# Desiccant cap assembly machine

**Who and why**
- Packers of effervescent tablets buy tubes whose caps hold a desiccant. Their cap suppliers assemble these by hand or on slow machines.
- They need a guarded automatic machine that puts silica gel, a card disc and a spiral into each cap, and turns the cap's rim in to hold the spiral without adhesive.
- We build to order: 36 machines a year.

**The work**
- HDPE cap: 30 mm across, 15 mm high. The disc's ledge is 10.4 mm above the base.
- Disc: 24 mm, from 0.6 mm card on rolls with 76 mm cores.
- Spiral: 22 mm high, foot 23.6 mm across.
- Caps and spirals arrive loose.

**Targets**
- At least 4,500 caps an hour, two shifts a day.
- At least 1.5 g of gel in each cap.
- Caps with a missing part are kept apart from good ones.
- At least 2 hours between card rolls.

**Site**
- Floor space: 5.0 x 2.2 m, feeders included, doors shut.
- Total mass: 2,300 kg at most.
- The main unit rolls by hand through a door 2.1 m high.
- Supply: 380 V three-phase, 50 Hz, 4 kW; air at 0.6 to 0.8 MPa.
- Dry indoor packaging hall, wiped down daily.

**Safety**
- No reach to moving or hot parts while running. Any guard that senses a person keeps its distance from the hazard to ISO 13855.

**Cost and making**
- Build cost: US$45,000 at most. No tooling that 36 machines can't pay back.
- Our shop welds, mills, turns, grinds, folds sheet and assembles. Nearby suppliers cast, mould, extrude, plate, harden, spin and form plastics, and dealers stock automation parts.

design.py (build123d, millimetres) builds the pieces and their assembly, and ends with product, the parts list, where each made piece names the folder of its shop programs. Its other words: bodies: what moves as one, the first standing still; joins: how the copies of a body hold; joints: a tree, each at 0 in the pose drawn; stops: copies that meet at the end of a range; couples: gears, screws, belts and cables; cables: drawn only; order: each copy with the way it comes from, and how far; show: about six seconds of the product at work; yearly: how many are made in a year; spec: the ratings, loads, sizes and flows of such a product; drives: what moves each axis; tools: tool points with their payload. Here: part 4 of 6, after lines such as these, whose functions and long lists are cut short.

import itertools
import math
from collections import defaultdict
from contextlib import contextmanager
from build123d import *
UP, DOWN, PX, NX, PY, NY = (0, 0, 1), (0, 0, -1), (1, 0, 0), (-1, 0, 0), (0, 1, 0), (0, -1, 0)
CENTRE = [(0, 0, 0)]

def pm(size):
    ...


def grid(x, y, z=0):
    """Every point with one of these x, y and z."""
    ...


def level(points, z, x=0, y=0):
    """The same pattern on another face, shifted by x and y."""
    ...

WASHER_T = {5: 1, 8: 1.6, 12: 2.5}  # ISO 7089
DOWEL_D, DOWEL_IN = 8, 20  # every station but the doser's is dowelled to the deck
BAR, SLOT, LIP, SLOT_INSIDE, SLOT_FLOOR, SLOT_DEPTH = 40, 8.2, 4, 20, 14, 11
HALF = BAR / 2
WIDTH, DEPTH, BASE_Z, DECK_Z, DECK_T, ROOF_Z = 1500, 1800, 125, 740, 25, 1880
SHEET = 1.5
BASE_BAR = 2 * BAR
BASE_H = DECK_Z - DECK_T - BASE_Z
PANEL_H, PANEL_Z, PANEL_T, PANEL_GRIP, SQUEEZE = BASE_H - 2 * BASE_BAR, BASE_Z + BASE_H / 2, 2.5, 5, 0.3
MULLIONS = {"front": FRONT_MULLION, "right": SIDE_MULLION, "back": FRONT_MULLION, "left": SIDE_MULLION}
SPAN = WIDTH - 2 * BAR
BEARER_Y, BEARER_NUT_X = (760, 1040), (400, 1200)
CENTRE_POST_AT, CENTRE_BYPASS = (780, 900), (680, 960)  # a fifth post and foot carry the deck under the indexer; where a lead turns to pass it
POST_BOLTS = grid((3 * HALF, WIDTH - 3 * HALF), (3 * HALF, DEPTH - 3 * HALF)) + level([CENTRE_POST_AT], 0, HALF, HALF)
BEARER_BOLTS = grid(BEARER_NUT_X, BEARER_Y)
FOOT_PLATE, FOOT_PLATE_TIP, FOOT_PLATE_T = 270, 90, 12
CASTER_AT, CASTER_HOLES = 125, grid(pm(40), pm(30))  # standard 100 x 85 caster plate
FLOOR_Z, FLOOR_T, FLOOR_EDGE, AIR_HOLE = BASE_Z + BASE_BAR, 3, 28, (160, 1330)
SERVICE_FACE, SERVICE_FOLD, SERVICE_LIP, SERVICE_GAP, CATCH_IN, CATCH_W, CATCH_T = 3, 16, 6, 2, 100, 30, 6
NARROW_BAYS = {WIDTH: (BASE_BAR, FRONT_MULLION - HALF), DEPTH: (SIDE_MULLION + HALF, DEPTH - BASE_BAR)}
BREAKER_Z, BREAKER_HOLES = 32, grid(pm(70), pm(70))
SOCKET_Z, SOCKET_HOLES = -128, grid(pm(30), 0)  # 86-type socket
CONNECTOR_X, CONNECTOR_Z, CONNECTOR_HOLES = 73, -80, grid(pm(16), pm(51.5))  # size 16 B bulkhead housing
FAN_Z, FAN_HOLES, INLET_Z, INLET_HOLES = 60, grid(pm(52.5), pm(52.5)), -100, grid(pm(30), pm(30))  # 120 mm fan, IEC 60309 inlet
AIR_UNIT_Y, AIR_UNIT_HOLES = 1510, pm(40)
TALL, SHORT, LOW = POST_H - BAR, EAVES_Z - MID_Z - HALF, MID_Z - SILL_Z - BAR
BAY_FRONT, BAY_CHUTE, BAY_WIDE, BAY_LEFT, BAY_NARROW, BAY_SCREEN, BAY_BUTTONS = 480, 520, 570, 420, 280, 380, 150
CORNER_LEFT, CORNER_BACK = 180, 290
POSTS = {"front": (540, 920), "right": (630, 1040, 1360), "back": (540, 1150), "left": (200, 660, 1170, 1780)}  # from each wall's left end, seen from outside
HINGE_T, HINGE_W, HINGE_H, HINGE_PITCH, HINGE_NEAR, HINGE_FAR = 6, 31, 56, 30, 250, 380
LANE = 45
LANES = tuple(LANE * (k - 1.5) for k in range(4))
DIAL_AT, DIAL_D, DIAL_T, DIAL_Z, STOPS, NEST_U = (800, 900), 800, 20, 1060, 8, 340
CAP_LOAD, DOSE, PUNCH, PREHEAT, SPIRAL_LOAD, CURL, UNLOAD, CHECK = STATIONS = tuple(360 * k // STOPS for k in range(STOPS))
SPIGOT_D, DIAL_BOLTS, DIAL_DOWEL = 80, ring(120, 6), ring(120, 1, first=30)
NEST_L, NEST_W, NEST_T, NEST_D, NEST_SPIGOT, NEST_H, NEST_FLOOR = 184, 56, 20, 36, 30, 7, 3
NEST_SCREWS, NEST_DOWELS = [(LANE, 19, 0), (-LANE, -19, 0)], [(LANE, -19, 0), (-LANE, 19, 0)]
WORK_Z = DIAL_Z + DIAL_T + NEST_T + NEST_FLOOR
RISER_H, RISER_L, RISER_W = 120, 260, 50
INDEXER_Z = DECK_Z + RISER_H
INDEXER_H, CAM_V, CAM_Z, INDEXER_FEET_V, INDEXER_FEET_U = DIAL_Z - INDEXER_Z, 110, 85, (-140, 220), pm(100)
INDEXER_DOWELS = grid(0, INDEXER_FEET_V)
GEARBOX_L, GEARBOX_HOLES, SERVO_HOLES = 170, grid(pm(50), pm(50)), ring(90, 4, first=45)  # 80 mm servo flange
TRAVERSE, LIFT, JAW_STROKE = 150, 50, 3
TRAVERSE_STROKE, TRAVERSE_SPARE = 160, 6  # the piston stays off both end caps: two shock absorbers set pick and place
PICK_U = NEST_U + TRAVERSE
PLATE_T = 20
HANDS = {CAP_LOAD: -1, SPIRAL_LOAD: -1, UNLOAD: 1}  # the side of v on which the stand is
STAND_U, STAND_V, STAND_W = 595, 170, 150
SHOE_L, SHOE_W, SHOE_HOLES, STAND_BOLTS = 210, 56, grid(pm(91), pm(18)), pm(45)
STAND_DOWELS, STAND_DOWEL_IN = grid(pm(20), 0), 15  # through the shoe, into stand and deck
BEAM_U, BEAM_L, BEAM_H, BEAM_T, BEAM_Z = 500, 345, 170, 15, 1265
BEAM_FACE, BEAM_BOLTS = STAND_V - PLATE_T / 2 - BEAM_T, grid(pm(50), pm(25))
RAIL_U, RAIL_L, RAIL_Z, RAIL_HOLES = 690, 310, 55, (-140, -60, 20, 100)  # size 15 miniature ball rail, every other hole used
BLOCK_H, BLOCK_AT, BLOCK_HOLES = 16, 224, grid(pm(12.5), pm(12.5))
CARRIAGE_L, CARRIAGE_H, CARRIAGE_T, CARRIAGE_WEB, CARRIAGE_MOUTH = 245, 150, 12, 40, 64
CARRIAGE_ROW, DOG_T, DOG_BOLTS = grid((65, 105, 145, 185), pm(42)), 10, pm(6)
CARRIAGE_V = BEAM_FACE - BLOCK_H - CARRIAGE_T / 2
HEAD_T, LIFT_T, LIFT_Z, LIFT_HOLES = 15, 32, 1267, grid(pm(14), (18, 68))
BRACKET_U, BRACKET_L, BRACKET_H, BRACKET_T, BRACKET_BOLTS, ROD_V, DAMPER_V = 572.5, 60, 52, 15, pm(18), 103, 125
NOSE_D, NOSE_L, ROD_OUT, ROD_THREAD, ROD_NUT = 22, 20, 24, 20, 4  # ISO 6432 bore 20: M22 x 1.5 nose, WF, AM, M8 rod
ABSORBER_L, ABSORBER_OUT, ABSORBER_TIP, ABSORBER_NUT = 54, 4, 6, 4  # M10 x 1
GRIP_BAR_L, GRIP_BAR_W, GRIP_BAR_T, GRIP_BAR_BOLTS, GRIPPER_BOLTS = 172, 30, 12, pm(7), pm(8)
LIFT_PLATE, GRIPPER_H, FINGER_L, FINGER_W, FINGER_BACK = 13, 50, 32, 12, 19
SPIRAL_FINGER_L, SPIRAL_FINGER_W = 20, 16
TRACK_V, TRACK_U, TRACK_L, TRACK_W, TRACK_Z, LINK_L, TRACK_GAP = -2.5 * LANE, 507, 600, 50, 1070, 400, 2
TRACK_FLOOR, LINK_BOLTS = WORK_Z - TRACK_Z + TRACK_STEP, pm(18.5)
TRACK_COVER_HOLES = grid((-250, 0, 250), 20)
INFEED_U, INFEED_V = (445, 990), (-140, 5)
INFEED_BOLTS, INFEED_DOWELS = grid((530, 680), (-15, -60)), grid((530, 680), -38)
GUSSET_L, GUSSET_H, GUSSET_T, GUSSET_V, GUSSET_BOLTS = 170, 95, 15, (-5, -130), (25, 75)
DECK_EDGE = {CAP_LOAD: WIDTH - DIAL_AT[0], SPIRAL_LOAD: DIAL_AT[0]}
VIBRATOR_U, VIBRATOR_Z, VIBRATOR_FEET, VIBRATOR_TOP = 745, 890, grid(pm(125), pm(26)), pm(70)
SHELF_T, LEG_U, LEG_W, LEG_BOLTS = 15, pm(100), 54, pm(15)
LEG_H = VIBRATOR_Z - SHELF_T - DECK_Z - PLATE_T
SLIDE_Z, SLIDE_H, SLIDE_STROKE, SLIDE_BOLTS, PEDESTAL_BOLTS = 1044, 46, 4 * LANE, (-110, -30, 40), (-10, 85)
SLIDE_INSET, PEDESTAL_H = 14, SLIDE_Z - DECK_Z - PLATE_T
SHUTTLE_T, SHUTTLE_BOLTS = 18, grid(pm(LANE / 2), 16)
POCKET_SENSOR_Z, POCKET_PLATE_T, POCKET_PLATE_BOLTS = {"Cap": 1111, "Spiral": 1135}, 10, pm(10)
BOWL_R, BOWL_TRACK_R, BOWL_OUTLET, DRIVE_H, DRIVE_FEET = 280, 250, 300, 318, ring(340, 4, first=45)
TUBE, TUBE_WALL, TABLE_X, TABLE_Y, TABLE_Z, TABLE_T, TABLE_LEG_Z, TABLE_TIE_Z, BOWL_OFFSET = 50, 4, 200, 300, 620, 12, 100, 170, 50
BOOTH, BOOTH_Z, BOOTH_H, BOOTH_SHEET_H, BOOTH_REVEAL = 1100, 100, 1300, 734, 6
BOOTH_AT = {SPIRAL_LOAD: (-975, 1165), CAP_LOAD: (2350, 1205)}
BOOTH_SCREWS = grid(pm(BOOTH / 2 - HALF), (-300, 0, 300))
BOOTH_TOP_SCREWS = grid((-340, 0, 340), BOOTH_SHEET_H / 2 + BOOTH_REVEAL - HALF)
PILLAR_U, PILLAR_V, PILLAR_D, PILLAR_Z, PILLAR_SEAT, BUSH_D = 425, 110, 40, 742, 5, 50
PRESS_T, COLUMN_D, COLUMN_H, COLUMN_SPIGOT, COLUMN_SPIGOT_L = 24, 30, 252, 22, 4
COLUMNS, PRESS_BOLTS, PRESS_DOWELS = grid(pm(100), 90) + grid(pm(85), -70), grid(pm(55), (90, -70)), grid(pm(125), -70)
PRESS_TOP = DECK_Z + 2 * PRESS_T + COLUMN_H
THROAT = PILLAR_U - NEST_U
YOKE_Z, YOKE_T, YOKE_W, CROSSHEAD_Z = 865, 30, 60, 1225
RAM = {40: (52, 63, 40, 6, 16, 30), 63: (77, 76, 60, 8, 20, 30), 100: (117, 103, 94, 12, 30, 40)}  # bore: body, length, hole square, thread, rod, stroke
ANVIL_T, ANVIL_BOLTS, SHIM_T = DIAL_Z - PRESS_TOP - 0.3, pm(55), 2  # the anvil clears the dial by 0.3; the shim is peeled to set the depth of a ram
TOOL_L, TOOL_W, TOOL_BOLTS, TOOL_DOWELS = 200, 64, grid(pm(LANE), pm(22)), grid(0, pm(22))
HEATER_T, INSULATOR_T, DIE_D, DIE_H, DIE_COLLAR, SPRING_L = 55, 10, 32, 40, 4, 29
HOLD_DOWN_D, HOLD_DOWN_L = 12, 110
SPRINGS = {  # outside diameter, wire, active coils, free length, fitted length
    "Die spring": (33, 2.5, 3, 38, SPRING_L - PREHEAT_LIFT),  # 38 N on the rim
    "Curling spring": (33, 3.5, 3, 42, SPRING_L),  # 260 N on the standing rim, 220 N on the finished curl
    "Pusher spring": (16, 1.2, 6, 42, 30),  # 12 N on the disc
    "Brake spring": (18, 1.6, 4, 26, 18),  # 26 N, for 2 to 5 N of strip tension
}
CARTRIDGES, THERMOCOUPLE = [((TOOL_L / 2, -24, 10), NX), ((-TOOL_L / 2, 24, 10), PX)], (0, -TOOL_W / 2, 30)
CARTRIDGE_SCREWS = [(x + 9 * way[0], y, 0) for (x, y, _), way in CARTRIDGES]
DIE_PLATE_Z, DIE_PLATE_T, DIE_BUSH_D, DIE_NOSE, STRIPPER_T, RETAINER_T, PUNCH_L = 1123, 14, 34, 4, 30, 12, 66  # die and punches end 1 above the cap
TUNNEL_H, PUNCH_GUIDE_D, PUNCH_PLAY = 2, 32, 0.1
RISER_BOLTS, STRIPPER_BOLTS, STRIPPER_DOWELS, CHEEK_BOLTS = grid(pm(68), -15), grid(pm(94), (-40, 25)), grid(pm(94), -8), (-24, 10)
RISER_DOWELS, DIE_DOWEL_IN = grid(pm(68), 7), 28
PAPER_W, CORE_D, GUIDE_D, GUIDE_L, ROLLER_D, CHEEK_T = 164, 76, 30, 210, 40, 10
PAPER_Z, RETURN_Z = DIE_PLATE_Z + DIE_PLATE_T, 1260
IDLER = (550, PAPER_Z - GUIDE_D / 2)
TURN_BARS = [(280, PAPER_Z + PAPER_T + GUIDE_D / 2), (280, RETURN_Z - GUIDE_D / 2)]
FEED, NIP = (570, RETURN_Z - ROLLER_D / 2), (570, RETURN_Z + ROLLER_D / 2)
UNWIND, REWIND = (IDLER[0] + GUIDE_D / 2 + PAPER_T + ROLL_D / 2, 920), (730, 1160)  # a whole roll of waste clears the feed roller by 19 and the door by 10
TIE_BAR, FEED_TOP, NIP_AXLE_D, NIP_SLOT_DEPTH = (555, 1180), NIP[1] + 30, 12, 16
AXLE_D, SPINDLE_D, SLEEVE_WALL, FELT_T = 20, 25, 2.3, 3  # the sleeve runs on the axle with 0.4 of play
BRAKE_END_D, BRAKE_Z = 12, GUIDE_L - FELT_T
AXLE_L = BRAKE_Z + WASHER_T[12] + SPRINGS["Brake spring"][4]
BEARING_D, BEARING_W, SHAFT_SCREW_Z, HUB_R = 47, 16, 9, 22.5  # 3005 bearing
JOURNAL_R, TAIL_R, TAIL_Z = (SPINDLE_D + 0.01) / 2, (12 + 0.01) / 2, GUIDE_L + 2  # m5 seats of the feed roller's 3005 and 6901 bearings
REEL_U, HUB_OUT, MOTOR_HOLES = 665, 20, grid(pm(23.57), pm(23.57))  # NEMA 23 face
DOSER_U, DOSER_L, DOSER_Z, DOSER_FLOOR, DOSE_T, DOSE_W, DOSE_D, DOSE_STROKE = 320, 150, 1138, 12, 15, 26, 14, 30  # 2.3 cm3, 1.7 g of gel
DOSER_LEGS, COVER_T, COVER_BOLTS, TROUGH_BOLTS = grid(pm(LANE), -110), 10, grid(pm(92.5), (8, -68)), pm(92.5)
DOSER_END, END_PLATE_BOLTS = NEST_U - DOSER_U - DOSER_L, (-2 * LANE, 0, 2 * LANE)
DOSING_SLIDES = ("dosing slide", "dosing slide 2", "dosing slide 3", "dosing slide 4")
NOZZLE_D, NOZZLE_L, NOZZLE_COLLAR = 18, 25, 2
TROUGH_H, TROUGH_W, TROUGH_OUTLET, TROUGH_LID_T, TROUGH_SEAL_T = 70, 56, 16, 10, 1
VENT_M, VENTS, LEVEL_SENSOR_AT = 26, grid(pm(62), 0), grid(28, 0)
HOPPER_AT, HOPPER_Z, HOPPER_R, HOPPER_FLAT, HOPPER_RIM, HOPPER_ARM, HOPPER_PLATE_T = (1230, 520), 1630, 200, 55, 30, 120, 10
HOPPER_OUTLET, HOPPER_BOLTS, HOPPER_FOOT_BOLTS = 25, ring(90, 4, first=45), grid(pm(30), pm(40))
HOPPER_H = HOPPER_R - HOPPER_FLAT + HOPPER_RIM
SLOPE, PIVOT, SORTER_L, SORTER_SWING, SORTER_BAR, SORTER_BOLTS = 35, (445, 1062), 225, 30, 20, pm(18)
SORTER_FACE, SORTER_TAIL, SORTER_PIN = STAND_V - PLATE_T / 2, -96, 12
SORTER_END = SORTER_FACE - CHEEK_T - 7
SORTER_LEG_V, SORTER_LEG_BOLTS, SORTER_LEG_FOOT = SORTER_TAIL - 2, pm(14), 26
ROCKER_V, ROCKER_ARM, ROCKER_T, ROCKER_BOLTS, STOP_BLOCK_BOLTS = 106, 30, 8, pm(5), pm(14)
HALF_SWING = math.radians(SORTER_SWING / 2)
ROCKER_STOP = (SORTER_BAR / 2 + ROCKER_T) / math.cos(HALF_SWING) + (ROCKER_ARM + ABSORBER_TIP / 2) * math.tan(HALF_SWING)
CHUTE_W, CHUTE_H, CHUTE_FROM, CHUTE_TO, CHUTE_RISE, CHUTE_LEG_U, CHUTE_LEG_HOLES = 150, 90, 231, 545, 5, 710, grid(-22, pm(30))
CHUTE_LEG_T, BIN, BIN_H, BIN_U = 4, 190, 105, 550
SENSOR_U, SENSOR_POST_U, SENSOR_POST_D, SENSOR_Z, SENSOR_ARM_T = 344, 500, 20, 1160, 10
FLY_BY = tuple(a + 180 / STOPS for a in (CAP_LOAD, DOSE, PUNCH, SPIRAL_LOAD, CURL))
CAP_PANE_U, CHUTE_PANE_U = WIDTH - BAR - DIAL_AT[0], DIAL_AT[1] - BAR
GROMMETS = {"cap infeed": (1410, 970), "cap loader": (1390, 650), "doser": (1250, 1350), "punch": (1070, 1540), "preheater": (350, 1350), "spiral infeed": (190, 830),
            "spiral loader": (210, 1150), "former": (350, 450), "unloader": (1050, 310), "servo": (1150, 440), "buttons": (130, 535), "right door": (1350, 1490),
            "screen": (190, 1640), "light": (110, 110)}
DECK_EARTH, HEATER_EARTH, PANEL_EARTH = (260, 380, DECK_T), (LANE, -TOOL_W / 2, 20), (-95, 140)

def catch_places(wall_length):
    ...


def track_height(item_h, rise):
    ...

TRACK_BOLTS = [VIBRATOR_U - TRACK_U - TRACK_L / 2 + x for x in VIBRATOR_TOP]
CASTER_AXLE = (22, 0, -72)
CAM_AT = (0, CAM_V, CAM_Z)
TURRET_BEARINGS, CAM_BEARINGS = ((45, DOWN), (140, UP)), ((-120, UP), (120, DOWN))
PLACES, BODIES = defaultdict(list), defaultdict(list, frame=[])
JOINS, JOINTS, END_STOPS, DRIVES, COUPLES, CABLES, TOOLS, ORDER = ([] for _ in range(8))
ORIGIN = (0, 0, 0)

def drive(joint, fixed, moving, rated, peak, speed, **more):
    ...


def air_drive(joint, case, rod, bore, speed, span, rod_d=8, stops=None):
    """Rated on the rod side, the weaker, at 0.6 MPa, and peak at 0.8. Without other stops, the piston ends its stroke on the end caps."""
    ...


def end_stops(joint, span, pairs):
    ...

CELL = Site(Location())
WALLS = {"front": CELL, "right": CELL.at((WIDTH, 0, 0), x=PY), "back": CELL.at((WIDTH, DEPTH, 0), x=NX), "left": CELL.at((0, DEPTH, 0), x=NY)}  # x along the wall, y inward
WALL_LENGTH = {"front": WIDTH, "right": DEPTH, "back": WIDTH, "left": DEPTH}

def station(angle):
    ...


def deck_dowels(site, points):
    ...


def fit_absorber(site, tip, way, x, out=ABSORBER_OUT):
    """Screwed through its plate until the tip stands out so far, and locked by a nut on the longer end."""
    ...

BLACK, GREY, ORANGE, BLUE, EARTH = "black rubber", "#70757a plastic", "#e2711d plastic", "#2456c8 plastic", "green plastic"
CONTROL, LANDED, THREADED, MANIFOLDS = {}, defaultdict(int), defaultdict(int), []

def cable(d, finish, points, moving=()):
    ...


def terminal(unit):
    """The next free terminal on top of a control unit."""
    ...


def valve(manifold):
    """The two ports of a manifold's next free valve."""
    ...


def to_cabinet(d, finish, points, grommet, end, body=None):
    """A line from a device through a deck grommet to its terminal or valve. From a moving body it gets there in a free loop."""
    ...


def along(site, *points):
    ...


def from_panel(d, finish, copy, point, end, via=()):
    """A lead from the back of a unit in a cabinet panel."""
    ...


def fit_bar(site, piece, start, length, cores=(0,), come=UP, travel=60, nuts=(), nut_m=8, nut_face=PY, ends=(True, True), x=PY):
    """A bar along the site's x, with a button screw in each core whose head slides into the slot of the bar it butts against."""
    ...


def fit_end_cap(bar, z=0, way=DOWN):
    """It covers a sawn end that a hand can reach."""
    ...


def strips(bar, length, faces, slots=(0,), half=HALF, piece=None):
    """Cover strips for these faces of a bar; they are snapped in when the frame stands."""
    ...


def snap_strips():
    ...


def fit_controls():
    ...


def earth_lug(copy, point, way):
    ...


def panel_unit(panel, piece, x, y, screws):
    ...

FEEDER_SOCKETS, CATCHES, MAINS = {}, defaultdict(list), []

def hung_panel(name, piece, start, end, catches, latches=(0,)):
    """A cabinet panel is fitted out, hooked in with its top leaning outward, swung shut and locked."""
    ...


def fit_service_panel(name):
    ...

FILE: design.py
def fit_narrow_panel(name):
    piece = {"front": "Breaker panel", "back": "Inlet panel"}.get(name, "Connector panel")
    with hung_panel(name, piece, *NARROW_BAYS[WALL_LENGTH[name]], CATCHES[name][2:]) as panel:
        if piece == "Connector panel":
            spare, used = (panel_unit(panel, "Multipole connector", x, CONNECTOR_Z, CONNECTOR_HOLES) for x in pm(CONNECTOR_X))
            FEEDER_SOCKETS[name] = used
            for connector in (spare, used):
                from_panel(7, BLACK, connector, (0, 0, 14), terminal("Terminal strip-1"))
        elif piece == "Breaker panel":
            box = panel_unit(panel, "Breaker box", 0, BREAKER_Z, BREAKER_HOLES)
            box.fit("Breaker lid", come=DOWN)
            socket = panel_unit(panel, "Mains socket", 0, SOCKET_Z, SOCKET_HOLES)
            MAINS.extend(along(box, (10, 8, 8), (10, 8, 150), (10, 110, 150)))
            from_panel(10, BLACK, box, (-10, 8, 8), terminal("Terminal strip-1"))
            cable(8, BLACK, along(box, (0, -12, 8), (0, -12, 80)) + along(socket, (0, 0, 80), (0, 0, 22)))
        else:
            from_panel(5, BLACK, panel_unit(panel, "Filter fan", 0, FAN_Z, FAN_HOLES), ORIGIN, terminal("Terminal strip-1"))
            inlet = panel_unit(panel, "Mains inlet", 0, INLET_Z, INLET_HOLES)
            from_panel(4, EARTH, inlet, (-12, 0, 15), terminal("Terminal strip-1"))
            inside, end = along(inlet, (12, 0, 150), (12, 0, 15))
            x, _, z = MAINS[-1]
            cable(10, BLACK, [*MAINS, (x, inside[1], z), (*inside[:2], z), inside, end])


def fit_foot(site, under):
    """A levelling foot, locked by its nut against the plate at that height."""
    with site.bench("foot", DOWN, 70):
        site.put([site.lay("Foot pad"), site.lay("Foot stem")])
        site.fit("Nut M16", (0, 0, under), DOWN, travel=90)


def fit_base_rails(z, x, travel):
    """One ring of rails with its two bearers, the upper with the panel catches, slid down the posts' slots."""
    inner, outer = (PX, NX) if x == PY else (NX, PX)

    def rail(name, **how):
        length = WALL_LENGTH[name] - 2 * BASE_BAR
        bar = fit_bar(WALLS[name], "Base side rail" if WALL_LENGTH[name] == DEPTH else "Base front rail", (BASE_BAR, HALF, z), length, pm(HALF), x=x, **how)
        strips(bar, length, [outer], pm(HALF))
        return bar

    def catches(name, bar):
        for s in catch_places(WALL_LENGTH[name]) * (z > PANEL_Z):
            seat = bar.at((HALF * inner[0], -HALF, s - BASE_BAR), inner, NY)
            bar.put([seat.lay("Slot nut M5", x=PY)], DOWN if s < WALL_LENGTH[name] / 2 else UP, min(s, WALL_LENGTH[name] - s))
            CATCHES[name].append(seat.fit("Magnet catch"))
            seat.screws(5, 16, [(0, 0, CATCH_T)], kind="Button screw")

    with CELL.bench("ladder", travel=travel):
        left = rail("left")
        for y in BEARER_Y[::-1]:
            fit_bar(CELL, "Bearer", (BAR, y, z), SPAN, pm(HALF), NY, y, [nut_x - BAR for nut_x in BEARER_NUT_X])
        catches("right", rail("right", come=PX, travel=DEPTH))
        catches("left", left)
    for name in ("front", "back"):
        with CELL.bench("end rail", travel=travel):
            catches(name, rail(name))


def fit_cabinet():
    for wall in WALLS.values():
        with wall.bench("corner"):
            corner = wall.fit("Base post", (BAR, BAR, BASE_Z))
            strips(corner, BASE_H, (NX, NY), pm(HALF), BAR)
            foot_plate = wall.fit("Foot plate", (0, 0, BASE_Z - FOOT_PLATE_T), come=DOWN)
            foot_plate.screws(8, 25, grid((HALF, 3 * HALF), (HALF, 3 * HALF)), DOWN)
            caster = foot_plate.at((CASTER_AT, CASTER_AT, 0))
            caster.put([caster.lay("Caster fork"), caster.lay("Caster wheel", CASTER_AXLE, PY)], DOWN)
            caster.screws(8, 16, level(CASTER_HOLES, -4), DOWN)
            fit_foot(wall.at((BAR, BAR, 0)), BASE_Z - FOOT_PLATE_T)
    centre = CELL.at((*CENTRE_POST_AT, 0))
    with centre.bench("centre post"):  # its foot is wound down until the loaded deck lies flat, and locked
        centre.fit("Base post", (0, 0, BASE_Z))
        centre.fit("Centre foot plate", (0, 0, BASE_Z - FOOT_PLATE_T), come=DOWN).screws(8, 25, grid(pm(HALF), pm(HALF)), DOWN)
        fit_foot(centre, BASE_Z - FOOT_PLATE_T)
    fit_base_rails(BASE_Z + BAR, NY, BASE_H)
    fit_controls()
    for name, wall in WALLS.items():
        strips(wall.fit("Base mullion", (MULLIONS[name], HALF, FLOOR_Z)), PANEL_H, [NY])
        wall.screws(8, 90, [(MULLIONS[name], HALF, BASE_Z + SLOT_DEPTH)], DOWN)
    fit_base_rails(BASE_Z + BASE_H - BAR, PY, 100)
    CELL.screws(8, 90, [wall.point((MULLIONS[name], HALF, BASE_Z + BASE_H - SLOT_DEPTH)) for name, wall in WALLS.items()])
    snap_strips()
    for name in WALLS:
        fit_narrow_panel(name)
        fit_service_panel(name)
    deck = CELL.fit("Deck", (0, 0, DECK_Z - DECK_T))
    deck.screws(8, 45, level(POST_BOLTS, DECK_T))
    deck.screws(8, 35, level(BEARER_BOLTS, DECK_T))
    deck.fit_all("Grommet", level(GROMMETS.values(), DECK_T), join=(deck, "snap"))
    to_cabinet(4, EARTH, along(earth_lug(deck, DECK_EARTH, UP), (9, 0, 12), (9, 0, 40)), "former", terminal("Terminal strip-1"))
    air = deck.fit("Air service unit", (0, AIR_UNIT_Y, DECK_T / 2), NX, NY, NX)
    air.screws(6, 12, grid(AIR_UNIT_HOLES, 0, 3))
    start, end, hole = air.point((0, -130, 30)), terminal("Safety relay-1"), (AIR_HOLE[0] + 20, AIR_HOLE[1] + 12)
    cable(5, BLACK, [start, (*start[:2], 100), (*hole, 100), (*hole, 590), (*end[:2], 590), end])
    for k, manifold in enumerate(MANIFOLDS):
        out = along(air, (120, -105, 20 + 24 * k), (170 + 20 * k, -105, 20 + 24 * k))
        x, y = AIR_HOLE[0], out[1][1]
        cable(12, BLACK, [*out, (out[1][0], y, 75), (x, y, 75), (x, y, 330 + 20 * k), *along(manifold, (-166, 22, 122 + 20 * k), (-166, 22, 24))])


# dial

def fit_indexer():
    site = station(CHECK)
    deck_dowels(site, INDEXER_DOWELS)
    for riser in site.fit_all("Indexer riser", grid(0, [v + RISER_W / 2 for v in INDEXER_FEET_V], DECK_Z), NY):
        riser.fit("Dowel 8x40", (0, RISER_H - DOWEL_IN, RISER_W / 2), PY, come=PY, join=(riser, "press"))
    case = site.at((0, 0, INDEXER_Z))
    cam_line = case.at(CAM_AT, PX, UP)
    dial, cam, rotor = case.joint("dial", "hinge", UP, point=(0, 0, 150)), cam_line.joint("camshaft", "hinge", UP), cam_line.joint("servo rotor", "hinge", UP, point=(0, 0, 310))
    gear_at, servo_at = (0, 0, RISER_L / 2), (0, 0, RISER_L / 2 + GEARBOX_L)
    with site.bench("indexing drive"):
        turret, camshaft = dial.swung(-CHECK).lay("Indexer turret"), cam.lay("Indexer camshaft")
        parts = [case.lay("Indexer housing"), turret, camshaft, case.lay("Turret seal", (0, 0, 168))]
        for z, way in TURRET_BEARINGS:
            parts += [case.lay("Turret bearing cup", (0, 0, z), way), dial.lay("Turret bearing cone", (0, 0, z), way)]
        for (z, way), seal in zip(CAM_BEARINGS, (-130, 122)):
            parts += [cam_line.lay("Cam bearing cup", (0, 0, z), way), cam.lay("Cam bearing cone", (0, 0, z), way), cam_line.lay("Cam seal", (0, 0, seal))]
        case.put(parts)
        gearbox, output, sun = cam_line.put([cam_line.lay("Gearbox case", gear_at), cam.lay("Gearbox output", gear_at, join=(camshaft, "clamp")), rotor.lay("Gearbox input", gear_at)])
        gearbox.screws(8, 25, level(GEARBOX_HOLES, 12))
        stator, shaft = cam_line.put([cam_line.lay("Servo stator", servo_at), rotor.lay("Servo rotor", servo_at, join=(sun, "clamp"))])
        stator.screws(6, 20, level(SERVO_HOLES, 8))
    case.screws(12, 160, grid(INDEXER_FEET_U, INDEXER_FEET_V, 20))
    COUPLES.append({"follows": "camshaft", "drive": "dial", "ratio": STOPS, "between": [camshaft.name, turret.name], "unit": True})
    COUPLES.append({"follows": "servo rotor", "drive": "camshaft", "ratio": 20, "between": [sun.name, output.name], "unit": True})
    drive("dial", stator, shaft, 130, 390, 160, brake=True)  # 2.4 N m x 20 x 3.4 at the cam's steepest x 0.8
    for z, d, finish, out in ((110, 10, ORANGE, 125), (155, 7, "#2f8f4e plastic", 100)):
        lead = along(stator, (54, 0, z), (110, 0, z), (110, 190, z))
        to_cabinet(d, finish, lead, "servo", CONTROL["servo"].point((-14, 77, out)))
    to_cabinet(4, BLACK, along(case, (-155, CAM_V, CAM_Z + 50), (-185, CAM_V, CAM_Z + 50), (-185, CAM_V, -90), (-185, -250, -90)), "spiral infeed", terminal("PLC-1"))
    return turret


def fit_dial(turret):
    site = station(0).on("dial")
    turret.fit_all("Dowel 6x20", level(DIAL_DOWEL, INDEXER_H - 12), join=(turret, "press"))
    with site.bench("dial", travel=200):
        dial = site.fit("Dial", (0, 0, DIAL_Z))
        for angle in STATIONS:
            seat = dial.swung(angle).at((NEST_U, 0, DIAL_T), x=PY)
            seat.fit_all("Dowel 6x20", level(NEST_DOWELS, -12), join=(dial, "press"))
            nests = seat.fit("Nest block")
            seat.screws(6, 30, level(NEST_SCREWS, NEST_T - 7))
            NESTS[angle] = seat.fit_all("Nest", grid(LANES, 0, NEST_T), join=(nests, "press"))
    dial.screws(10, 35, level(DIAL_BOLTS, DIAL_T))


NESTS = {}


# presses

def fit_press_frame(name, angle, bore, speed):
    """The cylinder hangs under the table and pulls both pillars down by the yoke, so the load closes in the frame. Table and cylinder are screwed tight once the pillars run."""
    body, length, square, m, rod_d, stroke = RAM[bore]
    site = station(angle).at((PILLAR_U, 0, 0), x=PY)
    ram = site.joint(name, "slide", DOWN, [0, stroke], (0, 0, PRESS_TOP))
    deck_dowels(site, PRESS_DOWELS)
    with site.bench("press base"):
        base = site.fit("Press base", (0, 0, DECK_Z))
        base.fit_all("Guide bush", grid(pm(PILLAR_V), 0, PRESS_T), join=(base, "press"))
        base.fit_all("Press column", level(COLUMNS, PRESS_T - COLUMN_SPIGOT_L))
        base.screws(10, 35, level(COLUMNS, 11), DOWN)
    base.screws(10, 45, level(PRESS_BOLTS, PRESS_T))
    under = site.at((0, 0, PRESS_TOP - PRESS_T))
    with site.bench("ram drive", travel=200):
        case, rod = under.put([under.lay(f"{name.capitalize()} cylinder"), under.on(name).lay(f"{name.capitalize()} rod")])
        ram.fit("Ram shim", (0, 0, YOKE_Z + YOKE_T), come=DOWN)
        yoke = ram.fit("Yoke", (0, 0, YOKE_Z), come=DOWN)
        yoke.screws(10, 45, CENTRE, DOWN)
    with site.bench("press table"):
        table = under.fit("Press table")
        table.fit_all("Guide bush", grid(pm(PILLAR_V), 0, PRESS_T), join=(table, "press"))
        if angle != PUNCH:  # it backs the dial in a jam
            table.fit("Anvil", (0, THROAT, PRESS_T)).screws(8, 25, grid(ANVIL_BOLTS, 0, ANVIL_T - 9))
    for pillar in ram.fit_all("Pillar", grid(pm(PILLAR_V), 0, PILLAR_Z), travel=330):
        pillar.fit("Dowel 8x60", (0, YOKE_W / 2, YOKE_Z + YOKE_T / 2 - PILLAR_Z), NY, come=NY, travel=70, join=(yoke, "press")).join(pillar, "press")
    table.screws(10, 45, level(COLUMNS, PRESS_T))
    table.screws(m, 40, grid(pm(square / 2), pm(square / 2), PRESS_T))
    air_drive(name, case, rod, bore, speed, [0, stroke], rod_d)
    for z, port in zip((-12, 10 - length), valve(angle < PREHEAT)):
        round_the_reel = [(-200, -112, z)] if angle == PUNCH else []
        to_cabinet(8, BLUE, along(case, (0, -body / 2 - 18, z), (0, -112, z), *round_the_reel), name, port)
    to_cabinet(3, GREY, along(case, (13, -body / 2 - 4, -30), (13, -112, -30), *level(round_the_reel, -30)), name, terminal("PLC-1"))
    return ram


def fit_hot_head(ram, die, spring):
    top = CROSSHEAD_Z - INSULATOR_T
    with ram.bench("hot head"):
        heater = ram.fit("Heater block", (0, THROAT, top - HEATER_T))
        seat = HEATER_T - SPRINGS[spring][4]
        heater.fit_all(die, grid(LANES, 0, seat - DIE_H), travel=80)
        heater.fit_all(spring, grid(LANES, 0, seat))
        heater.fit_all("Dowel 6x30", level(TOOL_DOWELS, HEATER_T - 10), join=(heater, "press"))
        relay = f"Heater relay-{len(PLACES['Heater block'])}"
        for (x, y, z), way in CARTRIDGES:
            heater.fit("Cartridge heater", (x, y, z), way, come=(-way[0], 0, 0), travel=90)
            out = x - 13 * way[0]
            to_cabinet(3, "silicone", along(heater, (x, y, z), (out, y, z), (out, y, 120), (out / 3, -150, 120)), ram.body, terminal(relay), ram.body)
        heater.screws(5, 6, level(CARTRIDGE_SCREWS, -1), DOWN, "Set screw")
        probe = heater.fit("Thermocouple", THERMOCOUPLE, NY, come=NY)
        to_cabinet(3, "silicone", along(probe, (0, 0, 12), (0, 0, 100), (0, 30, 100)), ram.body, terminal("PLC-1"), ram.body)
        lug = earth_lug(heater, HEATER_EARTH, NY)
        to_cabinet(3, "green silicone", along(lug, (9, 0, 12), (9, 0, 100), (9, 40, 100)), ram.body, terminal("Terminal strip-1"), ram.body)
        heater.fit("Insulator", (0, 0, HEATER_T))
        crosshead = ram.fit("Crosshead", (0, 0, CROSSHEAD_Z))
        crosshead.screws(6, 50, level(TOOL_BOLTS, PRESS_T, 0, THROAT))
    crosshead.screws(12, 40, grid(pm(PILLAR_V), 0, PRESS_T))
    for x in LANES:
        with ram.bench("hold-down", travel=HOLD_DOWN_L + 10):
            pin = crosshead.fit("Hold-down pin", (x, THROAT, PRESS_T - HOLD_DOWN_L))
            pin.fit("Washer M8", (0, 0, HOLD_DOWN_L), join=(crosshead, "rests")).screws(8, 16, [(0, 0, WASHER_T[8])])


def fit_punch_tool(ram):
    site, lane = ram.on("frame"), station(PUNCH)
    with site.bench("die riser"):
        riser = site.fit("Die riser", (0, RISER_W / 2 - 6, PRESS_TOP), NY)
        for z, come in ((PRESS_TOP - DOWEL_IN, DOWN), (DIE_PLATE_Z - DIE_DOWEL_IN, UP)):
            site.fit_all("Dowel 8x40", level(RISER_DOWELS, z), come=come, join=(riser, "press"))
    with site.bench("die", travel=120):
        die = site.fit("Die plate", (0, THROAT, DIE_PLATE_Z))
        die.fit_all("Die bush", grid(LANES, 0), join=(die, "press"))
        with die.bench("stripper"):
            stripper = die.fit("Stripper", (0, 0, DIE_PLATE_T))
            die.fit_all("Dowel 6x30", STRIPPER_DOWELS, come=DOWN, join=(stripper, "press"))
        stripper.screws(6, 35, level(STRIPPER_BOLTS, STRIPPER_T - 7))
        stripper.fit_all("Punch guide", grid(LANES, 0, STRIPPER_T), join=(stripper, "press"))
        fixings = TURN_BARS + [(NEST_U - y, DIE_PLATE_Z + DIE_PLATE_T / 2) for y in CHEEK_BOLTS]
        for side, way in zip(pm(1), (NY, PY)):
            lane.fit("Turn cheek", (NEST_U, side * (GUIDE_L + CHEEK_T) / 2 + CHEEK_T / 2, DIE_PLATE_Z), NY, come=way)
            if side < 0:
                lane.fit_all("Guide bar", [(u, -GUIDE_L / 2, z) for u, z in TURN_BARS], PY, come=NX)
            lane.screws(6, 20, [(u, side * (GUIDE_L / 2 + CHEEK_T), z) for u, z in fixings], way)
    site.screws(10, 110, level(RISER_BOLTS, PAPER_Z - 10.2))
    with ram.bench("punch head", travel=120):
        retainer = ram.fit("Punch retainer", (0, THROAT, CROSSHEAD_Z - RETAINER_T))
        retainer.fit_all("Dowel 6x20", TOOL_DOWELS, join=(retainer, "press"))
        retainer.fit_all("Long punch", grid(LANES[::3], 0, RETAINER_T - PUNCH_PLAY), travel=80)
        retainer.fit_all("Short punch", grid(LANES[1:3], 0, RETAINER_T - PUNCH_PLAY), travel=80)
        for piece in ("Disc pusher", "Pusher spring"):
            retainer.fit_all(piece, grid(LANES, 0, RETAINER_T - SPRINGS["Pusher spring"][4]), travel=80)
        crosshead = ram.fit("Crosshead", (0, 0, CROSSHEAD_Z))
        crosshead.screws(6, 35, level(TOOL_BOLTS, PRESS_T, 0, THROAT))
    crosshead.screws(12, 40, grid(pm(PILLAR_V), 0, PRESS_T))


def fit_stand(site, piece, u, v, fit_out=None):
    """An upright plate on its shoe. fit_out: builds onto the plate while it is still on the bench."""
    with site.bench(piece.lower()):
        stand = site.fit(piece, (u, v + PLATE_T / 2, DECK_Z + PLATE_T), NY)
        shoe = site.fit("Stand shoe", (u, v, DECK_Z), come=DOWN)
        shoe.fit_all("Dowel 8x50", level(STAND_DOWELS, -STAND_DOWEL_IN), come=DOWN, join=(shoe, "press"))
        shoe.screws(10, 30, grid(STAND_BOLTS, 0, 11), DOWN)
        if fit_out:
            fit_out(stand)
    shoe.screws(8, 40, level(SHOE_HOLES, PLATE_T))


def fit_paper_feed():
    site = station(PUNCH)
    idler, tie, feed, nip, unwind, rewind = (site.at((u, -GUIDE_L / 2, z), PY) for u, z in (IDLER, TIE_BAR, FEED, NIP, UNWIND, REWIND))  # z = 0 on the stand's face
    behind, before, edge = [(0, 0, -PLATE_T)], [(0, 0, GUIDE_L + PLATE_T)], (GUIDE_L - PAPER_W) / 2

    def spindle(stand, line, joint, piece, seat):
        turning = line.joint(joint, "hinge", UP)
        _, inner = line.put([line.lay("Spindle bearing outer ring", join=(stand, "press")), turning.lay("Spindle bearing inner ring")])
        return turning.fit(piece, join=(inner, seat))

    def stepper(line, shaft, motor, length, grub, torque, driver):
        joint = shaft.body
        case, rotor = line.put([line.lay(f"{motor} motor", behind[0], DOWN), shaft.lay(f"{motor} rotor", behind[0], DOWN)], DOWN)
        case.screws(4, 16, level(MOTOR_HOLES, 6))
        shaft.screws(5, grub, [(3.5 + grub, 0, SHAFT_SCREW_Z)], PX, "Set screw")
        drive(joint, case, rotor, round(0.7 * torque, 1), torque, 430)
        to_cabinet(6, BLACK, along(case, (0, 0, length), (0, 0, length + 30)), "punch", terminal(driver))
        if joint == "rewind":  # its encoder
            to_cabinet(5, GREY, along(case, (0, 12, length), (0, 12, length + 30)), "punch", terminal(driver))

    def reel(turning, roll):
        with turning.bench("reel", travel=240):
            turning.fit(roll, (0, 0, edge))
            inner, outer = (turning.fit("Reel hub", (0, 0, z), way, NY, come) for z, way, come in ((edge, UP, DOWN), (edge + PAPER_W, DOWN, UP)))
        inner.screws(5, 10, [(HUB_R, 0, -13)], PX, "Set screw")
        outer.fit("Thumb screw", (SPINDLE_D / 2 + 40, 0, -13), PX, come=PX, travel=20)

    def rollers(stand):
        """Under the bench press, an anvil through the motor's bore backs first the inner ring, then the roller's end. The motors go on last."""
        roller = spindle(stand, feed, "paper feed", "Feed roller", "press")
        idler.put([idler.lay("Guide bar"), tie.lay("Guide bar")])
        for line in (idler, tie):
            line.screws(6, 35, behind, DOWN)
        _, shell = nip.put([nip.lay("Nip axle"), nip.joint("nip roller", "hinge", UP).lay("Nip roller")], travel=240)
        COUPLES.append({"follows": "nip roller", "drive": "paper feed", "between": [shell.name, roller.name], "friction": True})
        with feed.bench("feed cheek"):
            cheek = feed.fit("Feed cheek", before[0], DOWN)
            seat = (0, 0, TAIL_Z)
            feed.put([feed.lay("Bearing outer ring", seat, join=(cheek, "press")), feed.on("paper feed").lay("Bearing inner ring", seat, join=(roller, "press"))], DOWN)
        for line in (idler, tie):
            line.screws(6, 35, before)
        site.fit_all("Spring plunger", grid(NIP[0], pm((GUIDE_L + PLATE_T) / 2), NIP[1] + NIP_AXLE_D / 2))
        winder = spindle(stand, rewind, "rewind", "Rewind shaft", "glue")
        stepper(feed, roller, "Feed", 80, 16, 2, "Stepper driver-3")
        stepper(rewind, winder, "Rewind", 56, 8, 1.2, "Rewind driver-1")

    fit_stand(site, "Reel stand", REEL_U, -(GUIDE_L + PLATE_T) / 2, rollers)
    unwind.fit("Unwind axle")
    unwind.screws(10, 35, behind, DOWN)
    unwind.fit("Brake washer", travel=240)
    spool = unwind.joint("unwind", "hinge", UP)
    spool.fit("Unwind sleeve", (0, 0, FELT_T), travel=240)
    unwind.fit("Washer M12", (0, 0, BRAKE_Z)).fit("Brake spring", (0, 0, WASHER_T[12]))
    unwind.fit("Wide washer M8", (0, 0, AXLE_L)).screws(8, 16, [(0, 0, 2)])
    reel(spool, "Paper roll")
    reel(rewind.on("rewind"), "Waste roll")


# doser and hopper

def fit_doser():
    """Each lane has its own slide, which stays back when its cap is missing. The conveyor blows while the level sensor is uncovered."""
    site = station(DOSE).at((NEST_U, 0, DOSER_Z), x=PY)
    site.fit_all("Stud M10x40", level(DOSER_LEGS, DECK_Z + 20 - DOSER_Z))
    site.fit_all("Doser leg", level(DOSER_LEGS, DECK_Z - DOSER_Z))
    axis_z, top = DOSER_FLOOR + DOSE_T / 2, DOSER_FLOOR + DOSE_T
    with site.bench("doser"):
        body = site.fit("Doser body")
        body.fit_all("Nozzle", grid(LANES, 0, DOSER_FLOOR - NOZZLE_L - 0.2), join=(body, "press"))
        with site.bench("dosing slides"):
            site.fit("Doser end plate", (0, DOSER_END, axis_z), NY)
            for name, x in zip(DOSING_SLIDES, LANES):
                slide, nose = site.joint(name, "slide", PY, [0, DOSE_STROKE], (x, 0, axis_z)), (x, DOSER_END - NOSE_L, axis_z)
                case, rod = site.put([site.lay("Dosing cylinder", nose, PY, UP), slide.lay("Dosing rod", nose, PY, UP)], NY)
                slide.fit("Dosing bar", (x, -DOSE_STROKE, DOSER_FLOOR), come=PY)
                air_drive(name, case, rod, 20, 120, [0, DOSE_STROKE])
                pipe_round_cylinder(case, DOSE_STROKE, 70, "doser", 1)
        site.screws(6, 30, grid(END_PLATE_BOLTS, DOSER_END - NOSE_L, DOSER_FLOOR / 2), NY)
    site.screws(10, 45, level(DOSER_LEGS, top))
    cover = site.fit("Doser cover", (0, 0, top))
    cover.screws(6, 20, level(COVER_BOLTS, COVER_T))
    trough = cover.fit("Trough", (0, -DOSE_STROKE, COVER_T))
    lid = trough.fit("Trough seal", (0, 0, TROUGH_H), join=(trough, "glue")).fit("Trough lid", (0, 0, TROUGH_SEAL_T)).at((0, 0, TROUGH_LID_T))
    lid.screws(6, 90, grid(TROUGH_BOLTS, 0))
    tail, probe = lid.fit("Hose tail"), lid.fit("Level sensor", *LEVEL_SENSOR_AT)
    lid.fit_all("Vent filter", VENTS)
    to_cabinet(4, BLACK, along(probe, (0, 0, 33), (0, 0, 60), (0, -80, 60)), "doser", terminal("PLC-1"))
    return tail


def fit_hopper(tail):
    hopper = CELL.at((*HOPPER_AT, HOPPER_Z))
    with CELL.bench("hopper column"):
        foot = CELL.fit("Hopper foot", (HOPPER_AT[0] + HOPPER_ARM, HOPPER_AT[1], DECK_Z))
        foot.fit("Hopper column", (0, 0, PLATE_T), x=PY)
        foot.screws(8, 30, grid(pm(HALF), 0, 9), DOWN)
    foot.screws(8, 40, level(HOPPER_FOOT_BOLTS, PLATE_T))
    bracket = hopper.fit("Hopper bracket", (0, 0, -SHEET - HOPPER_PLATE_T))
    bracket.screws(8, 30, level(grid(pm(HALF), 0), HOPPER_PLATE_T, HOPPER_ARM))
    cone = hopper.fit("Hopper")
    conveyor = bracket.fit("Air conveyor", come=DOWN)
    hopper.screws(6, 20, HOPPER_BOLTS)
    hopper.fit("Hopper lid", (0, 0, HOPPER_H), DOWN, join=(cone, "rests"))
    to_cabinet(8, BLUE, along(conveyor, (0, -50, -35), (0, -110, -35)), "servo", valve(1)[0])
    cable(20, "#dfe6e4 plastic", along(conveyor, (0, 66, -35), (0, 170, -35)) + along(tail, (0, 0, 150), (0, 0, 28)))


def pipe_round_cylinder(case, stroke, rise, grommet, manifold, hood=-math.inf):
    """hood: where one begins along the cylinder; the lines under it run forward to there before they rise."""
    def line(start, low, top, z):
        return along(case, (start, 0, z), *[(low, 0, z), (low, 0, hood)] * (z < hood), (top, 0, max(z, hood)))
    for z, port in zip((-12, -stroke - 51), valve(manifold)):
        to_cabinet(6, BLACK, line(29, 60, rise, z), grommet, port)
    for z in (-32, -stroke - 30):
        to_cabinet(3, BLACK, line(17, 40, rise - 12, z), grommet, terminal("PLC-1"))


# transfer units

def fit_gripper(bar, name, lane):
    site = bar.at((LANES[lane], 0, 0), x=NY)
    with bar.bench("gripper", DOWN):
        case, jaws = site.lay("Gripper"), []
        for side, way in (("outer", PX), ("inner", NX)):
            seat = site.at(x=way).at((FINGER_BACK + JAW_STROKE, 0, -GRIPPER_H - 1))
            jaws.append(seat.joint(f"{name} {side} jaw {lane + 1}", "slide", NX, [0, JAW_STROKE]).lay("Gripper jaw"))
            # the rating is the air's, which opens the jaws; the spring alone closes them, with about 7 N
            drive(jaws[-1].body, case, jaws[-1], 30, 40, 50)
        site.put([case, *jaws])
        for jaw in jaws:
            finger = ("Spiral finger", (0, 0, -SPIRAL_FINGER_L)) if name == "spiral loader" else ("Cap finger", (0, FINGER_W / 2, 0), NY)
            jaw.fit(*finger, come=DOWN)
            jaw.screws(3, 10, [(4, 0, -7)], PX)
    return case

def fit_transfer(name, angle, reach, manifold):
    """reach: how far the head is run in, as drawn."""
    site, hand = station(angle), HANDS[angle]
    front, back, span = (0, -hand, 0), (0, hand, 0), [-reach, TRAVERSE - reach]
    line = site.at((0, 0, BEAM_Z))
    u = PICK_U - reach
    web = u + LIFT_T / 2 + HEAD_T
    traverse = line.joint(f"{name} traverse", "slide", NX, span, (web + BLOCK_AT, hand * CARRIAGE_V, 0))
    lift = traverse.joint(f"{name} lift", "slide", DOWN, [0, LIFT], (u, 0, 0))
    with site.bench("transfer unit", travel=200):
        line.fit("Transfer beam", (BEAM_U, hand * (BEAM_FACE + BEAM_T / 2) + BEAM_T / 2, 0), NY)
        blocks = []
        for z in pm(RAIL_Z):
            rail, slider = line.put([line.lay("Ball rail", (RAIL_U, hand * BEAM_FACE, z), front), traverse.lay("Rail block", (web + BLOCK_AT, hand * BEAM_FACE, z), front)], front)
            rail.screws(3, 12, grid(RAIL_HOLES, 0, 5.5))
            blocks.append(slider)
        carriage = traverse.fit("Carriage", (web, hand * CARRIAGE_V + CARRIAGE_T / 2, 0), NY, come=front)
        for slider in blocks:
            slider.screws(3, 16, level(BLOCK_HOLES, BLOCK_H + CARRIAGE_T))
        dog = traverse.fit("Stop dog", (web + CARRIAGE_L + DOG_T / 2 - hand * DOG_T / 2, hand * CARRIAGE_V, -RAIL_Z), (hand, 0, 0), back, PX)
        traverse.screws(5, 20, grid(web + CARRIAGE_L + DOG_T, hand * CARRIAGE_V, [z - RAIL_Z for z in DOG_BOLTS]), PX)
        with line.bench("traverse cylinder", front):
            shoulder, tail = BRACKET_U + BRACKET_T / 2, web + CARRIAGE_L - span[1]
            line.fit("Cylinder bracket", (BRACKET_U - hand * BRACKET_T / 2, hand * BEAM_FACE, 0), (hand, 0, 0), back)
            outer_stop = fit_absorber(line, (shoulder - BRACKET_T - ABSORBER_OUT, hand * DAMPER_V, 0), NX, UP)
            inner_stop = fit_absorber(line, (tail, hand * ROD_V, -RAIL_Z), PX, UP, tail - shoulder)
            nose = line.at((shoulder, hand * ROD_V, 0), NX, UP)
            case, rod = nose.put([nose.lay("Traverse cylinder"), nose.on(traverse.body).lay("Traverse rod", (0, 0, TRAVERSE_SPARE + reach))], DOWN, 100 + reach)
        line.screws(6, 70, grid(BRACKET_U, hand * (BEAM_FACE - BRACKET_L), BRACKET_BOLTS), front)
        with line.bench("gripper head", NX):
            foot = (u, 0, LIFT_Z - BEAM_Z)
            guided, plunger = line.put([traverse.lay("Lift cylinder", foot), lift.lay("Lift rod", foot)])
            traverse.fit("Head plate", (web - HEAD_T / 2 - hand * HEAD_T / 2, 0, 0), (hand, 0, 0), back, PX)
            guided.screws(5, 25, [(LIFT_T / 2 + HEAD_T, y, z) for y, z, _ in LIFT_HOLES], PX)
            with line.bench("gripper bar", DOWN):
                bar = plunger.fit("Gripper bar", (0, 0, -LIFT_PLATE - GRIP_BAR_T), x=PY)
                grippers = [fit_gripper(bar, name, lane) for lane in range(len(LANES))]
                bar.screws(4, 16, grid(LANES, GRIPPER_BOLTS, GRIP_BAR_T - 5))
            bar.screws(5, 20, grid(0, GRIP_BAR_BOLTS), DOWN)
        traverse.screws(6, 30, grid(web - HEAD_T, hand * CARRIAGE_V, pm(RAIL_Z)), NX)
        traverse.fit("Nut M8", (web - HEAD_T, hand * ROD_V, 0), NX, come=NX, travel=15)
    line.screws(8, 35, [(STAND_U + x, hand * (STAND_V + PLATE_T / 2), z) for x, z, _ in BEAM_BOLTS], back)
    air_drive(traverse.body, case, rod, 20, 400, span, stops=[(carriage, outer_stop), (dog, inner_stop)])
    air_drive(lift.body, guided, plunger, 16, 300, [0, LIFT])
    TOOLS.append({"on": bar.name, "at": bar.point((0, 0, -GRIPPER_H - FINGER_L)), "payload_kg": 0.05})
    pipe_round_cylinder(case, TRAVERSE_STROKE, 115, name, manifold, *[shoulder - CAP_PANE_U + HALF] * (angle == CAP_LOAD))
    for v, port in zip(pm(9), valve(manifold)):
        to_cabinet(6, BLACK, along(guided, (0, v, 116), (0, v, 120)), name, port, traverse.body)
    to_cabinet(3, BLACK, along(guided, (12, 0, 96), (12, 0, 120)), name, terminal("PLC-1"), traverse.body)
    for gripper in grippers:
        to_cabinet(4, BLACK, along(gripper, (-23, 0, -14), (-42, 0, -14), (-42, 0, 140)), name, valve(manifold)[0], lift.body)


# infeeds

def fit_feeder(item, angle, u, hand, socket):
    """A bowl feeder on its welded table. The outlet of the bowl lies in line with the track."""
    site = station(angle).at((u, TRACK_V - hand * BOWL_TRACK_R + BOWL_OFFSET, 0))
    corners = grid(pm(TABLE_X), pm(TABLE_Y))
    with site.bench("feeder table"):  # MIG welded, then painted
        top = site.fit("Table top", (0, 0, TABLE_Z))
        legs = dict(zip(corners, site.fit_all("Table leg", level(corners, TABLE_LEG_Z), come=DOWN, join=(top, "weld"))))
        for z in (TABLE_Z - TUBE / 2, TABLE_TIE_Z):
            for a, b in itertools.combinations(corners, 2):
                if a[0] == b[0] or a[1] == b[1]:
                    piece, way = ("Long table rail", PY) if a[0] == b[0] else ("Short table rail", PX)
                    site.fit(piece, (a[0] + way[0] * TUBE / 2, a[1] + way[1] * TUBE / 2, z), way, come=DOWN, travel=z, join=(legs[a], "weld")).join(legs[b], "weld")
        site.put([leg.lay("Table pad", (0, 0, -TABLE_T), join=(leg, "weld")) for leg in legs.values()], DOWN)
        for corner in corners:
            fit_foot(site.at(corner), TABLE_LEG_Z - TABLE_T)
    seat = top.at((0, -BOWL_OFFSET, TABLE_T))
    seat.put([seat.lay(f"{item} bowl drive"), seat.lay(f"{item} bowl", (0, 0, DRIVE_H))])
    seat.screws(10, 30, level(DRIVE_FEET, -TABLE_T), DOWN)
    start = socket.fit("Connector hood", come=DOWN, join=(socket, "snap")).point((0, -75, -85))
    floor = 5 - TABLE_Z - TABLE_T
    cable(10, BLACK, [start, (*start[:2], 5), *along(seat, (-560, 300, floor), (-300, 0, floor), (-300, 0, 60), (-240, 0, 60))])


def fit_enclosure_frame(angle):
    """Sheeted on three sides; the side toward the cell and the top, through which the bowl is filled, are open."""
    centre, rail = CELL.at((*BOOTH_AT[angle], 0)), BOOTH - 2 * BAR
    walls = {turn: centre.swung(turn).at((-BOOTH / 2, -BOOTH / 2, BOOTH_Z)) for turn in (0, 90, 180, 270)}
    open_side = (angle + 270) % 360
    for wall in walls.values():
        with wall.bench("enclosure post"):
            upright = wall.fit("Enclosure post", (HALF, HALF, 0))
            fit_end_cap(upright)
        strips(upright, BOOTH_H - BOOTH_REVEAL - BOOTH_SHEET_H, (NX, NY))
    for turn, wall in walls.items():
        with wall.bench("enclosure sill", travel=BOOTH_H):
            bottom = fit_bar(wall, "Enclosure rail", (BAR, HALF, HALF), rail)
            for z, come in ((48, DOWN), (rail - 48, UP)) * (turn % 180 == 0):
                for offset in pm(34):
                    bottom.fit("Slot nut M8", (0, -HALF, z + offset * come[2]), NY, UP, come, 110)
                seat = bottom.at((0, -HALF, z), PY, UP)
                seat.put([seat.lay("Leveller body"), seat.lay("Leveller pad")], DOWN)
                seat.screws(8, 16, grid(pm(34), 0, -6), DOWN)
        strips(bottom, rail, [NX])
        if turn == open_side and angle == SPIRAL_LOAD:
            nut_at = DIAL_AT[1] - TRACK_V - BOOTH_AT[angle][1] + rail / 2
            fit_bar(wall, "Enclosure rail", (BAR, HALF, TRACK_Z - HALF - BOOTH_Z), rail, travel=400, nuts=[nut_at + v for v in LINK_BOLTS], nut_m=5)
    snap_strips()
    return walls.values(), walls[open_side]


def close_enclosure(walls, open_wall):
    sheets = [wall.at((BOOTH / 2, 0, BOOTH_H - BOOTH_REVEAL - BOOTH_SHEET_H / 2), NY) for wall in walls if wall != open_wall]
    for wall in walls:
        nuts = [BOOTH / 2 - BAR + x for x, _, _ in BOOTH_TOP_SCREWS if wall != open_wall]
        fit_bar(wall, "Enclosure rail", (BAR, HALF, BOOTH_H - HALF), BOOTH - 2 * BAR, nuts=nuts, nut_m=5, nut_face=NX)
    for row in range(3):
        CELL.put([sheet.lay("Slot nut M5", p, x=PY) for sheet in sheets for p in BOOTH_SCREWS[row::3]], travel=BOOTH_SHEET_H)
    for sheet in sheets:
        sheet.fit("Enclosure sheet").screws(5, 12, level(BOOTH_SCREWS + BOOTH_TOP_SCREWS, SHEET), kind="Button screw")


def fit_infeed(item, angle, item_d, item_h, driver, rise=0):
    site, name = station(angle), item.lower()
    line = site.at((PICK_U, TRACK_V, 0), x=PY)
    deck_dowels(site, INFEED_DOWELS)
    with site.bench("infeed base", travel=120):
        base = site.fit("Infeed base", (PICK_U, TRACK_V, DECK_Z))
        line.fit("Slide pedestal", (0, SLIDE_INSET + PLATE_T / 2, DECK_Z + PLATE_T), NY)
        under = base.at((VIBRATOR_U - PICK_U, 0, 0))
        under.fit_all("Shelf leg", grid([u - PLATE_T / 2 for u in LEG_U], 0, PLATE_T), PX, UP)
        base.screws(8, 30, grid(-SLIDE_INSET, PEDESTAL_BOLTS, 9), DOWN)
        under.screws(8, 30, grid(LEG_U, LEG_BOLTS, 9), DOWN)
        site.fit_all("Gusset", grid(DECK_EDGE[angle], [v + GUSSET_T / 2 for v in GUSSET_V], DECK_Z), NY, come=DOWN)
        site.screws(8, 35, level(grid(GUSSET_BOLTS, GUSSET_V), DECK_Z + PLATE_T, DECK_EDGE[angle]))
        mount = site.fit("Pocket sensor plate", (INFEED_U[0], TRACK_V, DECK_Z), NX, NY, NX).at((0, 0, POCKET_PLATE_T))
        mount.screws(6, 20, grid(POCKET_PLATE_BOLTS, PLATE_T / 2))
    site.screws(8, 40, level(INFEED_BOLTS, DECK_Z + PLATE_T))
    shelf = under.fit("Vibrator shelf", (0, 0, PLATE_T + LEG_H)).at((0, 0, SHELF_T))
    shelf.screws(8, 35, grid(LEG_U, LEG_BOLTS))
    shelf.put([shelf.lay("Vibrator base"), shelf.lay("Vibrator body")])
    shelf.screws(6, 25, level(VIBRATOR_FEET, -SHELF_T), DOWN)
    gland = DECK_EDGE[angle] - VIBRATOR_U - 60  # inside the guard
    to_cabinet(8, BLACK, along(shelf, (gland, 41, 49), (gland, 100, 49), (gland - 60, 130, -80)), f"{name} infeed", terminal("Terminal strip-1"))

    slide = line.at((0, SLIDE_INSET, SLIDE_Z))
    moving = slide.joint(f"{name} escapement", "slide", NX, [0, SLIDE_STROKE])
    case, table = slide.put([slide.lay("Escapement slide"), moving.lay("Escapement table", (SLIDE_STROKE / 2, 0, 0))])
    case.screws(5, 16, grid(SLIDE_BOLTS, 0, 6))
    carrier = table.fit(f"{item} shuttle", (0, -SLIDE_INSET, SLIDE_H))
    carrier.screws(4, 20, level(SHUTTLE_BOLTS, SHUTTLE_T - 5))
    drive(moving.body, case, table, 70, 120, 300)
    end_stops(moving.body, (0, SLIDE_STROKE), 2 * [(table, case)])
    to_cabinet(6, BLACK, along(case, (210, -21, 21), (210, -60, 21)), f"{name} infeed", terminal(driver))
    eye, low = mount.fit("Optical sensor", (0, POCKET_SENSOR_Z[item] - DECK_Z, 0)), DECK_Z + 50 - POCKET_SENSOR_Z[item]
    to_cabinet(4, BLACK, along(eye, (0, 0, 33), (0, 0, 50), (35, 0, 50), (35, 0, 10), (35, low, 10), (-150, low, 10)), f"{name} infeed", terminal("PLC-1"))

    lane = site.fit(f"{item} track", (TRACK_U + TRACK_L / 2, TRACK_V, TRACK_Z))
    lane.screws(6, 35, grid(TRACK_BOLTS, 0, TRACK_FLOOR - 7))
    lane.fit_all(item, grid([-TRACK_L / 2 + (k + 0.5) * (item_d + 1) for k in range(4)], 0, TRACK_FLOOR + rise), travel=30, join=(lane, "rests"))
    carrier.fit_all(item, grid([v + LANE / 2 for v in LANES], 0, WORK_Z + rise - SLIDE_Z - SLIDE_H), travel=30, join=(carrier, "rests"))
    lane.fit("Track cover", (0, 0, track_height(item_h, rise))).screws(4, 8, level(TRACK_COVER_HOLES, SHEET), kind="Button screw")


# outlets and sensors

def fit_chutes():
    """Rejects are let go first, while the sorting chute is tipped toward the bin; it then rises and the good caps slide out."""
    site, slope = station(UNLOAD), math.radians(SLOPE)
    pivot = site.at((PIVOT[0], 0, PIVOT[1]))
    incline = pivot.at(z=(math.sin(slope), 0, math.cos(slope)), x=(math.cos(slope), 0, -math.sin(slope)))
    midway = incline.at(z=(math.sin(HALF_SWING), 0, math.cos(HALF_SWING)), x=(math.cos(HALF_SWING), 0, -math.sin(HALF_SWING)))
    flap = incline.joint("sorter", "hinge", PY, [0, SORTER_SWING], (0, SORTER_FACE, 0))
    site.fit("Reject bin", (BIN_U, 0, DECK_Z))
    JOINS.append(["Reject bin-1", "Deck-1", "rests"])
    with site.bench("sorter", NY):
        pivot.fit("Sorter bracket", (0, SORTER_FACE, 0), NY)
        case, vane = pivot.put([pivot.lay("Sorter actuator", (0, SORTER_FACE, 0), PY), flap.lay("Sorter vane", (0, SORTER_FACE, 0), PY, UP)], PY)
        case.screws(5, 20, grid(0, SORTER_BOLTS, -CHEEK_T), DOWN)
        bar = flap.fit("Sorter bar", (0, SORTER_END, 0), NY, UP, NY)
        bar.fit("Dowel 4x20", (-SORTER_BAR / 2, 0, SORTER_PIN), PX, come=PX, join=(bar, "press")).join(vane, "press")
        bar.fit("Dowel 10x40", (0, 0, SORTER_END - SORTER_TAIL - 22), join=(bar, "press"))
        rocker = flap.fit("Sorter rocker", (0, ROCKER_V, SORTER_BAR / 2))
        rocker.screws(5, 20, grid(0, ROCKER_BOLTS, ROCKER_T))
        flap.fit("Sorting chute", (0, 0, SORTER_BAR / 2)).screws(5, 12, grid(0, pm(LANE), SHEET), kind="Button screw")
        stop_block = midway.fit("Stop block", (0, ROCKER_V, ROCKER_STOP + ABSORBER_OUT))
        stop_block.screws(6, 25, grid(STOP_BLOCK_BOLTS, SORTER_FACE - ROCKER_V, BRACKET_T / 2), PY)
        end_stops("sorter", (SORTER_SWING, 0), [(rocker, fit_absorber(midway, (x, ROCKER_V, ROCKER_STOP), DOWN, PX)) for x in pm(ROCKER_ARM)])
    site.screws(6, 30, grid(STAND_U - 50, SORTER_FACE + PLATE_T, [PIVOT[1] + z for z in SORTER_BOLTS]), PY)
    with site.bench("sorter leg", NY, 25):
        leg = site.fit("Sorter leg", (PIVOT[0], SORTER_LEG_V, DECK_Z), NY)
        leg.fit("Sorter bush", (0, PIVOT[1] - DECK_Z, 0), come=DOWN, join=(leg, "press"))
    leg.screws(6, 16, grid(SORTER_LEG_BOLTS, CHUTE_LEG_T, SORTER_LEG_FOOT), PY)
    with site.bench("discharge chute", PX):
        leg = site.fit("Chute leg", (CHUTE_LEG_U, 0, DECK_Z))
        incline.fit("Discharge chute", (CHUTE_FROM, 0, CHUTE_RISE), join=(leg, "weld"))  # TIG
    leg.screws(6, 16, level(CHUTE_LEG_HOLES, CHUTE_LEG_T))
    drive("sorter", case, vane, 1.8, 2.4, 300)
    for z, port in zip((20, 42), valve(1)):
        to_cabinet(4, BLACK, along(case, (37, 0, z), (72 - z / 3, 0, z), (72 - z / 3, 0, 90)), "unloader", port)


def fit_sensors():
    """Between stations one sensor sees the four caps pass: cap, gel, disc, spiral, height. Four more prove the nests empty."""
    for angle, grommet in zip((*FLY_BY, CHECK), ("cap infeed", "punch", "preheater", "former", "former", "servo")):
        site = station(angle).at((SENSOR_POST_U, 0, 0))
        site.fit("Stud M10x40", (0, 0, DECK_Z + 20))
        site.fit("Sensor post", (0, 0, DECK_Z))
        arm = site.fit("Sensor bridge" if angle == CHECK else "Sensor arm", (0, 0, SENSOR_Z)).at((0, 0, SENSOR_ARM_T))
        arm.screws(10, 25, CENTRE)
        places = grid(NEST_U - SENSOR_POST_U, LANES) if angle == CHECK else grid(SENSOR_U - SENSOR_POST_U, 0)
        arm.fit_all("Optical sensor", places)
        for u, v, _ in places:
            to_cabinet(4, BLACK, along(arm, (u, v, 33), (u, v, 55), (24, v / 8, 55), (24, v / 8, -380)), grommet, terminal("PLC-1"))


# guard

def after(wall, post_number):
    return POSTS[wall][post_number] + HALF


SILLS = [("front", BAR, BAY_FRONT, "Front sill"), ("front", after("front", 1), BAY_CHUTE, "Chute sill"),
         ("right", BAR, BAY_WIDE, "Wide sill"), ("right", after("right", 1), BAY_NARROW, "Narrow sill"), ("right", after("right", 2), BAY_SCREEN, "Screen sill"),
         ("back", BAR, BAY_FRONT, "Front sill"), ("back", after("back", 0), BAY_WIDE, "Wide sill"), ("back", after("back", 1), CORNER_BACK, "Back corner sill"),
         ("left", 0, CORNER_LEFT, "Left corner sill"), ("left", after("left", 0), BAY_LEFT, "Left sill"), ("left", after("left", 2), BAY_WIDE, "Wide sill")]
DOORS = [  # joint, its sill, glazing, height of the opening, hinged at the left (1) or right (-1), kind of hinge stile, grommet of its switch
    ("front corner door", 0, "Front", TALL, 1, "Corner", "former"), ("front right door", 1, "Chute", TALL, -1, "Tall", "unloader"),
    ("right near door", 2, "Wide", SHORT, 1, "Short", "cap loader"), ("right far door", 3, "Narrow", TALL, 1, "Tall", "right door"),
    ("back corner door", 5, "Front", TALL, 1, "Tall", "punch"), ("reel door", 6, "Back", TALL, -1, "Tall", "punch"),
    ("left far door", 9, "Left", SHORT, 1, "Short", "spiral loader"), ("left near door", 10, "Wide", SHORT, -1, "Short", "buttons")]
HINGE_SPREAD = {"Corner": HINGE_NEAR, "Tall": HINGE_FAR, "Short": HINGE_NEAR}
